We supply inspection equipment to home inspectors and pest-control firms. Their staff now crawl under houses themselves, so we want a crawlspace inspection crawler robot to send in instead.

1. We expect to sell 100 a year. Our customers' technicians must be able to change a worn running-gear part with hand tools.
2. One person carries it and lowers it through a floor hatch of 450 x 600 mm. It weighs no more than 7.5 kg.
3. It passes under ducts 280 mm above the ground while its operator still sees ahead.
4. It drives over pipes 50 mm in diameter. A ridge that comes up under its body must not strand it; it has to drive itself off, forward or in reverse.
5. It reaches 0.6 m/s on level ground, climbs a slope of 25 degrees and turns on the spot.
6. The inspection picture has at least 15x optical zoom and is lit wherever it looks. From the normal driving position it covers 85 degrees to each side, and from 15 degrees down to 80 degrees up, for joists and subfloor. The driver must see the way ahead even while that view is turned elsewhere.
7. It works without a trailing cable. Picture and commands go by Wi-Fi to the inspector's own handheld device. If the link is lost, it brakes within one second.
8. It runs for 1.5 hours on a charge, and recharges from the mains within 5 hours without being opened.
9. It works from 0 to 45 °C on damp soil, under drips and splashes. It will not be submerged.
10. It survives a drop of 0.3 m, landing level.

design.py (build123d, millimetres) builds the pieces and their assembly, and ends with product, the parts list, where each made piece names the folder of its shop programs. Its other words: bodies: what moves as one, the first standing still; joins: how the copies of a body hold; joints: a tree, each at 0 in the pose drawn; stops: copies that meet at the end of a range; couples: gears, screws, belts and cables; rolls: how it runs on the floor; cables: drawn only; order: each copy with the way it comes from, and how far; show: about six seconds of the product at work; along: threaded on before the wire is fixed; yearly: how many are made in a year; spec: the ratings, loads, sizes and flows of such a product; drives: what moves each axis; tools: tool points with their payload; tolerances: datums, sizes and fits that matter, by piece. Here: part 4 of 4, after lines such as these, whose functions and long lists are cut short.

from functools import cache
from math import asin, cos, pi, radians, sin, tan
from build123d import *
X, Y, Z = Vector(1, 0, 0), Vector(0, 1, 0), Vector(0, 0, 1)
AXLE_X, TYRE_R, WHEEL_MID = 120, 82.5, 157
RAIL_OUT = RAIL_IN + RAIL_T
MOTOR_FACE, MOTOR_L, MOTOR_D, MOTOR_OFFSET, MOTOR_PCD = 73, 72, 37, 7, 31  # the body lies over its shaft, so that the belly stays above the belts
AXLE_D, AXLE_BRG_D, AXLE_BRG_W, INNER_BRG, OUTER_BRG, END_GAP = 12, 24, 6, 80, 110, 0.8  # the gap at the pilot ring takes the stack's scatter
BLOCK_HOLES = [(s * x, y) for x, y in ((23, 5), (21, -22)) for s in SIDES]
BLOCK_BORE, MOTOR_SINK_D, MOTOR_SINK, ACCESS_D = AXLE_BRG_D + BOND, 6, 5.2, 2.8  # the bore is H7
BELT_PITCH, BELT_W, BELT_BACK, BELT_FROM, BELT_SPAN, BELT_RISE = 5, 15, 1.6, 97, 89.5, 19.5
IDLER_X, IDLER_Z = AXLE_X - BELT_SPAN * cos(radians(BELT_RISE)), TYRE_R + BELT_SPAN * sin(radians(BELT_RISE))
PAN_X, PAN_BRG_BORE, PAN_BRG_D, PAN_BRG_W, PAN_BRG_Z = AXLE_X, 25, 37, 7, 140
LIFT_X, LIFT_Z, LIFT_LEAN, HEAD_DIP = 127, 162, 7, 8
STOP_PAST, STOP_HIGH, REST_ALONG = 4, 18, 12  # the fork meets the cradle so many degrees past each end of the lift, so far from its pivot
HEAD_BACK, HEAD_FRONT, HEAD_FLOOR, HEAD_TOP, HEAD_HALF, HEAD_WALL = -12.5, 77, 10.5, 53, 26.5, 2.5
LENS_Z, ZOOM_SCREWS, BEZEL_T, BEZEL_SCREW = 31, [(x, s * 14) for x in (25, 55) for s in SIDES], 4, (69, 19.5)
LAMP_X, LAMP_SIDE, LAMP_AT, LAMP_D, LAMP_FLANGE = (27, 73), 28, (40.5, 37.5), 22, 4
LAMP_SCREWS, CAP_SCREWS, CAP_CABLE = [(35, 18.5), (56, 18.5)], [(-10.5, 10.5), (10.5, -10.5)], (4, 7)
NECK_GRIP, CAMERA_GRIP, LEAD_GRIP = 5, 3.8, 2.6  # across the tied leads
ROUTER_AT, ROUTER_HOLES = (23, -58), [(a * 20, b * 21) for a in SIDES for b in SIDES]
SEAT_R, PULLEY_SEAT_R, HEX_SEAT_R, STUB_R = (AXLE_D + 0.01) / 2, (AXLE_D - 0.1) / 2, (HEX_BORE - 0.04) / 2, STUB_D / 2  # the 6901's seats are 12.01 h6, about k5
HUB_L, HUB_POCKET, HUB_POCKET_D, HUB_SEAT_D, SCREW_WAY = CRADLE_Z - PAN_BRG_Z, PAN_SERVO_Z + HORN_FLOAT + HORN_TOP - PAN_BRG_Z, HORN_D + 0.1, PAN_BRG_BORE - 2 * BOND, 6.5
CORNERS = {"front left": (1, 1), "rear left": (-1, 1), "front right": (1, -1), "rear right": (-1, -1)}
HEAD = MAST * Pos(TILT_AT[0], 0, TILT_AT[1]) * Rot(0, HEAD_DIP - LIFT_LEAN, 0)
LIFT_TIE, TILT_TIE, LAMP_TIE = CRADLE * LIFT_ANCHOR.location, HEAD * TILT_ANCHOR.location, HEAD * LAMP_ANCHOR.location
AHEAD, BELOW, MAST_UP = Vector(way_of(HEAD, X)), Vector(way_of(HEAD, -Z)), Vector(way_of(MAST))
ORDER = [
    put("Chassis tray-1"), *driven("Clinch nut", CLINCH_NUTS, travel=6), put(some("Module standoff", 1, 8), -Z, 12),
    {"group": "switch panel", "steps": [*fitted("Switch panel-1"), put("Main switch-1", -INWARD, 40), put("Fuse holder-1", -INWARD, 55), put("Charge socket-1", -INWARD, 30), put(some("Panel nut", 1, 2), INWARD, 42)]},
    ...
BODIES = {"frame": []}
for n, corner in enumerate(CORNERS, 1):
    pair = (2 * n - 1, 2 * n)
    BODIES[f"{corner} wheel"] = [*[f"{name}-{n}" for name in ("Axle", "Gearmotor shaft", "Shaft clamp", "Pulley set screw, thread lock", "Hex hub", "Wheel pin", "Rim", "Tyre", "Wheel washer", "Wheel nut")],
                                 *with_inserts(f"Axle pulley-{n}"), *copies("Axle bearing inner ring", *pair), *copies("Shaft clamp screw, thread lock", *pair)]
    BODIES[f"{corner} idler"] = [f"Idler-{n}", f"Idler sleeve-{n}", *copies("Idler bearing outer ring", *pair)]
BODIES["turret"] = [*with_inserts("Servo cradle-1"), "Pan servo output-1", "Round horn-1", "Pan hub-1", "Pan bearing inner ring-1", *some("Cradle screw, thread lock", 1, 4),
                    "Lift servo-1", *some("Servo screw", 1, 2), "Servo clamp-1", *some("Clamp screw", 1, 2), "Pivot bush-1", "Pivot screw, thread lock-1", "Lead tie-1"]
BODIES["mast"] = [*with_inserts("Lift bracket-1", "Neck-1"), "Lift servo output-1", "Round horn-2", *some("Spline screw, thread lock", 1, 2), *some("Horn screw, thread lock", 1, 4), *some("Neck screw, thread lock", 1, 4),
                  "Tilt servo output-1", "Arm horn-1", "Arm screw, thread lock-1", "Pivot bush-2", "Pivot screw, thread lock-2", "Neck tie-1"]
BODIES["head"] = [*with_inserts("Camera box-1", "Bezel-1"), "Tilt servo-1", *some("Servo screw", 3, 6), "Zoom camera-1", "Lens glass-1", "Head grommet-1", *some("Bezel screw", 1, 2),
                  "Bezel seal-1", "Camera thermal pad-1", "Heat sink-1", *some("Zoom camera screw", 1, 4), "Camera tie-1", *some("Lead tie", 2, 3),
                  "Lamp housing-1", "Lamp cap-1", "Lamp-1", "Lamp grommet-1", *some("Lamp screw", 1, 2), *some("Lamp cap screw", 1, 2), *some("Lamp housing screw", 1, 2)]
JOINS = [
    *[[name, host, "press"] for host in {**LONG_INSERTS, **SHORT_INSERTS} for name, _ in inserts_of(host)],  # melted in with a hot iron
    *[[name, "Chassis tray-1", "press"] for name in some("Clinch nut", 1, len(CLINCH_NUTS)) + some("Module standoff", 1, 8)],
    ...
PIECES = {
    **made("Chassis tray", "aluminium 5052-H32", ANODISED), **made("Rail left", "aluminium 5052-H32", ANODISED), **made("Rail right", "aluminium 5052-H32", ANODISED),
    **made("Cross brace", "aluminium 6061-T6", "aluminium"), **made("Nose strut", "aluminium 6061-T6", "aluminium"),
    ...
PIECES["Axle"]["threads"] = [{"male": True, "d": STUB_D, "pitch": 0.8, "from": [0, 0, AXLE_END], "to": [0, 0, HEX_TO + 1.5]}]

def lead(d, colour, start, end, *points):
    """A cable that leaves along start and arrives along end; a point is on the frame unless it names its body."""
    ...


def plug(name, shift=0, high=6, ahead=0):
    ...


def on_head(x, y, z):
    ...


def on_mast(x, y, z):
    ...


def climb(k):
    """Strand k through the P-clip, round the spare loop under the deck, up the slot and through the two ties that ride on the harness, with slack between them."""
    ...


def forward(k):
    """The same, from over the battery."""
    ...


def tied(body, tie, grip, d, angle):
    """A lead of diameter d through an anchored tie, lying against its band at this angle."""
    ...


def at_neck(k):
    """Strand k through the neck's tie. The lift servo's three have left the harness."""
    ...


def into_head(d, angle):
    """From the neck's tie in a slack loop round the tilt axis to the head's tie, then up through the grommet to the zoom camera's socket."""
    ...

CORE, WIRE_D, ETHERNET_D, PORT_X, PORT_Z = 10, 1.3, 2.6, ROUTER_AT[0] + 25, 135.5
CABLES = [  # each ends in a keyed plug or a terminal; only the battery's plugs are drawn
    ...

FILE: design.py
    *[lead(WIRE_D, colour, Z, AHEAD, plug("lamp", 1.25 - 2.5 * k), (-70, -46 - 2 * k, 165), *forward(8 + k), *at_neck(8 + k), on_mast(-21, -33 + k * 1.4, 54), on_head(17, -30 + k * 1.4, 6), on_head(44, -25 + k * 1.4, 6.5),
           on_head(66, -21.5 + k * 1.4, 6.5), *tied("head", LAMP_TIE, LEAD_GRIP, WIRE_D, 180 * k), on_head(71, 27, 7 + k * 1.4), on_head(70, 37, 14 + k * 1.4), on_head(60, 38, 15 + k * 1.4),
           on_head(22, 38, 16 + k * 1.4), on_head(14, 43 + k * 1.4, 30), on_head(10, 44 + k * 1.4, 40.5),
           *[on_head(x, LAMP_AT[0] + CAP_CABLE[0] - 0.7 + k * 1.4, LAMP_AT[1] + CAP_CABLE[1]) for x in (LAMP_X[0] - 10, LAMP_X[0] - 7, LAMP_X[0] + 12)]) for k, colour in enumerate(("red", "black"))],
    *[lead(WIRE_D, colour, Z, -BELOW, plug("camera", 1.25 - 2.5 * k), (-70, -54 - 2 * k, 165), *forward(6 + k), *at_neck(6 + k), *into_head(WIRE_D, 150 + 60 * k)) for k, colour in enumerate(("yellow", "black"))],
    lead(ETHERNET_D, "black", X, -BELOW, (PORT_X, ROUTER_AT[1] + 8.5, PORT_Z), (62, -50, 136), (70, -52, 148), (58, -54, 162), (12, -55, 173), (2, -50, 161), (14, -44, 149), (42, -39, 148),  # with 150 mm to spare for lifting the hood
         *climb(CORE), *at_neck(CORE), *into_head(ETHERNET_D, 0))]

BLOCK_MIDDLE = (INNER_BRG + OUTER_BRG + AXLE_BRG_W) / 2
product = {
    "name": "Crawlspace inspection crawler robot",
    "yearly": 100,
    "pieces": PIECES,
    "bodies": BODIES,
    "joins": JOINS,

    "joints": [
        *[{"name": f"{corner} {part}", "type": "hinge", "on": "frame", "moves": f"{corner} {part}", "at": [end * x, side * y, z], "axis": [0, 1, 0]}
          for corner, (end, side) in CORNERS.items() for part, x, y, z in (("wheel", AXLE_X, BLOCK_MIDDLE, TYRE_R), ("idler", IDLER_X, BELT_FROM + BELT_W / 2, IDLER_Z))],
        {"name": "pan", "type": "hinge", "on": "frame", "moves": "turret", "at": [PAN_X, 0, PAN_BRG_Z + PAN_BRG_W / 2], "axis": [0, 0, 1], "range": [-95, 95]},
        # Hood and tyres narrow the lift's range as the pan swings. The controller allows all of it within 3 degrees of pan, and 4 degrees less for each 5 beyond, down to 9 at the pan's ends: the head then clears both by 3 mm at any tilt
        {"name": "lift", "type": "hinge", "on": "turret", "moves": "mast", "at": [LIFT_X, 0, LIFT_Z], "axis": [0, 1, 0], "range": [-LIFT_LEAN, 90 - LIFT_LEAN]},
        {"name": "tilt", "type": "hinge", "on": "mast", "moves": "head", "at": list(HEAD.position), "axis": [0, -1, 0], "range": [HEAD_DIP - 20, HEAD_DIP + 90]}],
    "stops": [{"joint": "lift", "at": at, "between": ["Lift bracket-1", "Servo cradle-1"]} for at in (-LIFT_LEAN - STOP_PAST, 90 - LIFT_LEAN + STOP_PAST)],
    "couples": [{"follows": f"{corner} idler", "drive": f"{corner} wheel", "between": [f"Idler-{n}", f"Axle pulley-{n}"], "belt": f"Belt-{n}"} for n, corner in enumerate(CORNERS, 1)],
    "drives": [
        *[{"joint": f"{corner} wheel", "by": [f"Gearmotor-{n}", f"Gearmotor shaft-{n}"], "rated": 1.0, "peak": 3.3, "speed": 600} for n, corner in enumerate(CORNERS, 1)],
        *[{"joint": axis.lower(), "by": [f"{axis} servo-1", f"{axis} servo output-1"], "rated": 0.7, "peak": 2.0, "speed": speed} for axis, speed in (("Pan", 120), ("Lift", 90), ("Tilt", 120))]],
    "rolls": {"along": [1, 0, 0], "wheels": [[f"{corner} wheel", f"Tyre-{n}"] for n, corner in enumerate(CORNERS, 1)]},  # it also turns, by running its sides at different speeds
    "tools": [{"on": "Bezel-1", "at": list((HEAD * Pos(HEAD_FRONT, 0, LENS_Z)).position), "payload_kg": 0}],  # it carries nothing but its own camera
    "cables": CABLES,
    "order": ORDER,
    "show": [
        {"move": {"roll": 260}, "seconds": 1.2}, {"light": True, "seconds": 0.2}, {"move": {"pan": -70, "tilt": 25}, "seconds": 0.8}, {"move": {"pan": 70}, "seconds": 1.2},
        {"move": {"pan": 0, "tilt": 90}, "seconds": 0.8}, {"move": {"lift": 78, "tilt": 86, "roll": 420}, "seconds": 1.1}, {"move": {"lift": 0, "tilt": 0, "roll": 300}, "seconds": 1.1}],
    "tolerances": {
        "Bearing block": {"general": "ISO 2768-mK", "datums": [[BLOCK_HOLES[0][0], -MOTOR_OFFSET, RAIL_OUT], [0, 0, BLOCK_MIDDLE]], "features": [{"at": [0, -BLOCK_BORE / 2, BLOCK_MIDDLE], "size": "H7", "ra": 0.8}]},
        "Axle": {"general": "ISO 2768-mK", "features": [{"at": [0, -SEAT_R, z + AXLE_BRG_W / 2], "size": "h6", "ra": 0.8} for z in (INNER_BRG, OUTER_BRG)]},
        "Pan hub": {"general": "ISO 2768-mK", "features": [{"at": [0, -HUB_POCKET_D / 2, HUB_POCKET / 2], "size": "H8", "ra": 1.6}]}},
    "spec": {"size": [432, 399, 269], "grams": 6500, "volts": 11.1, "watts": 42, "run_hours": 1.5, "use": "vehicle, outdoor", "celsius": [0, 45]},
}
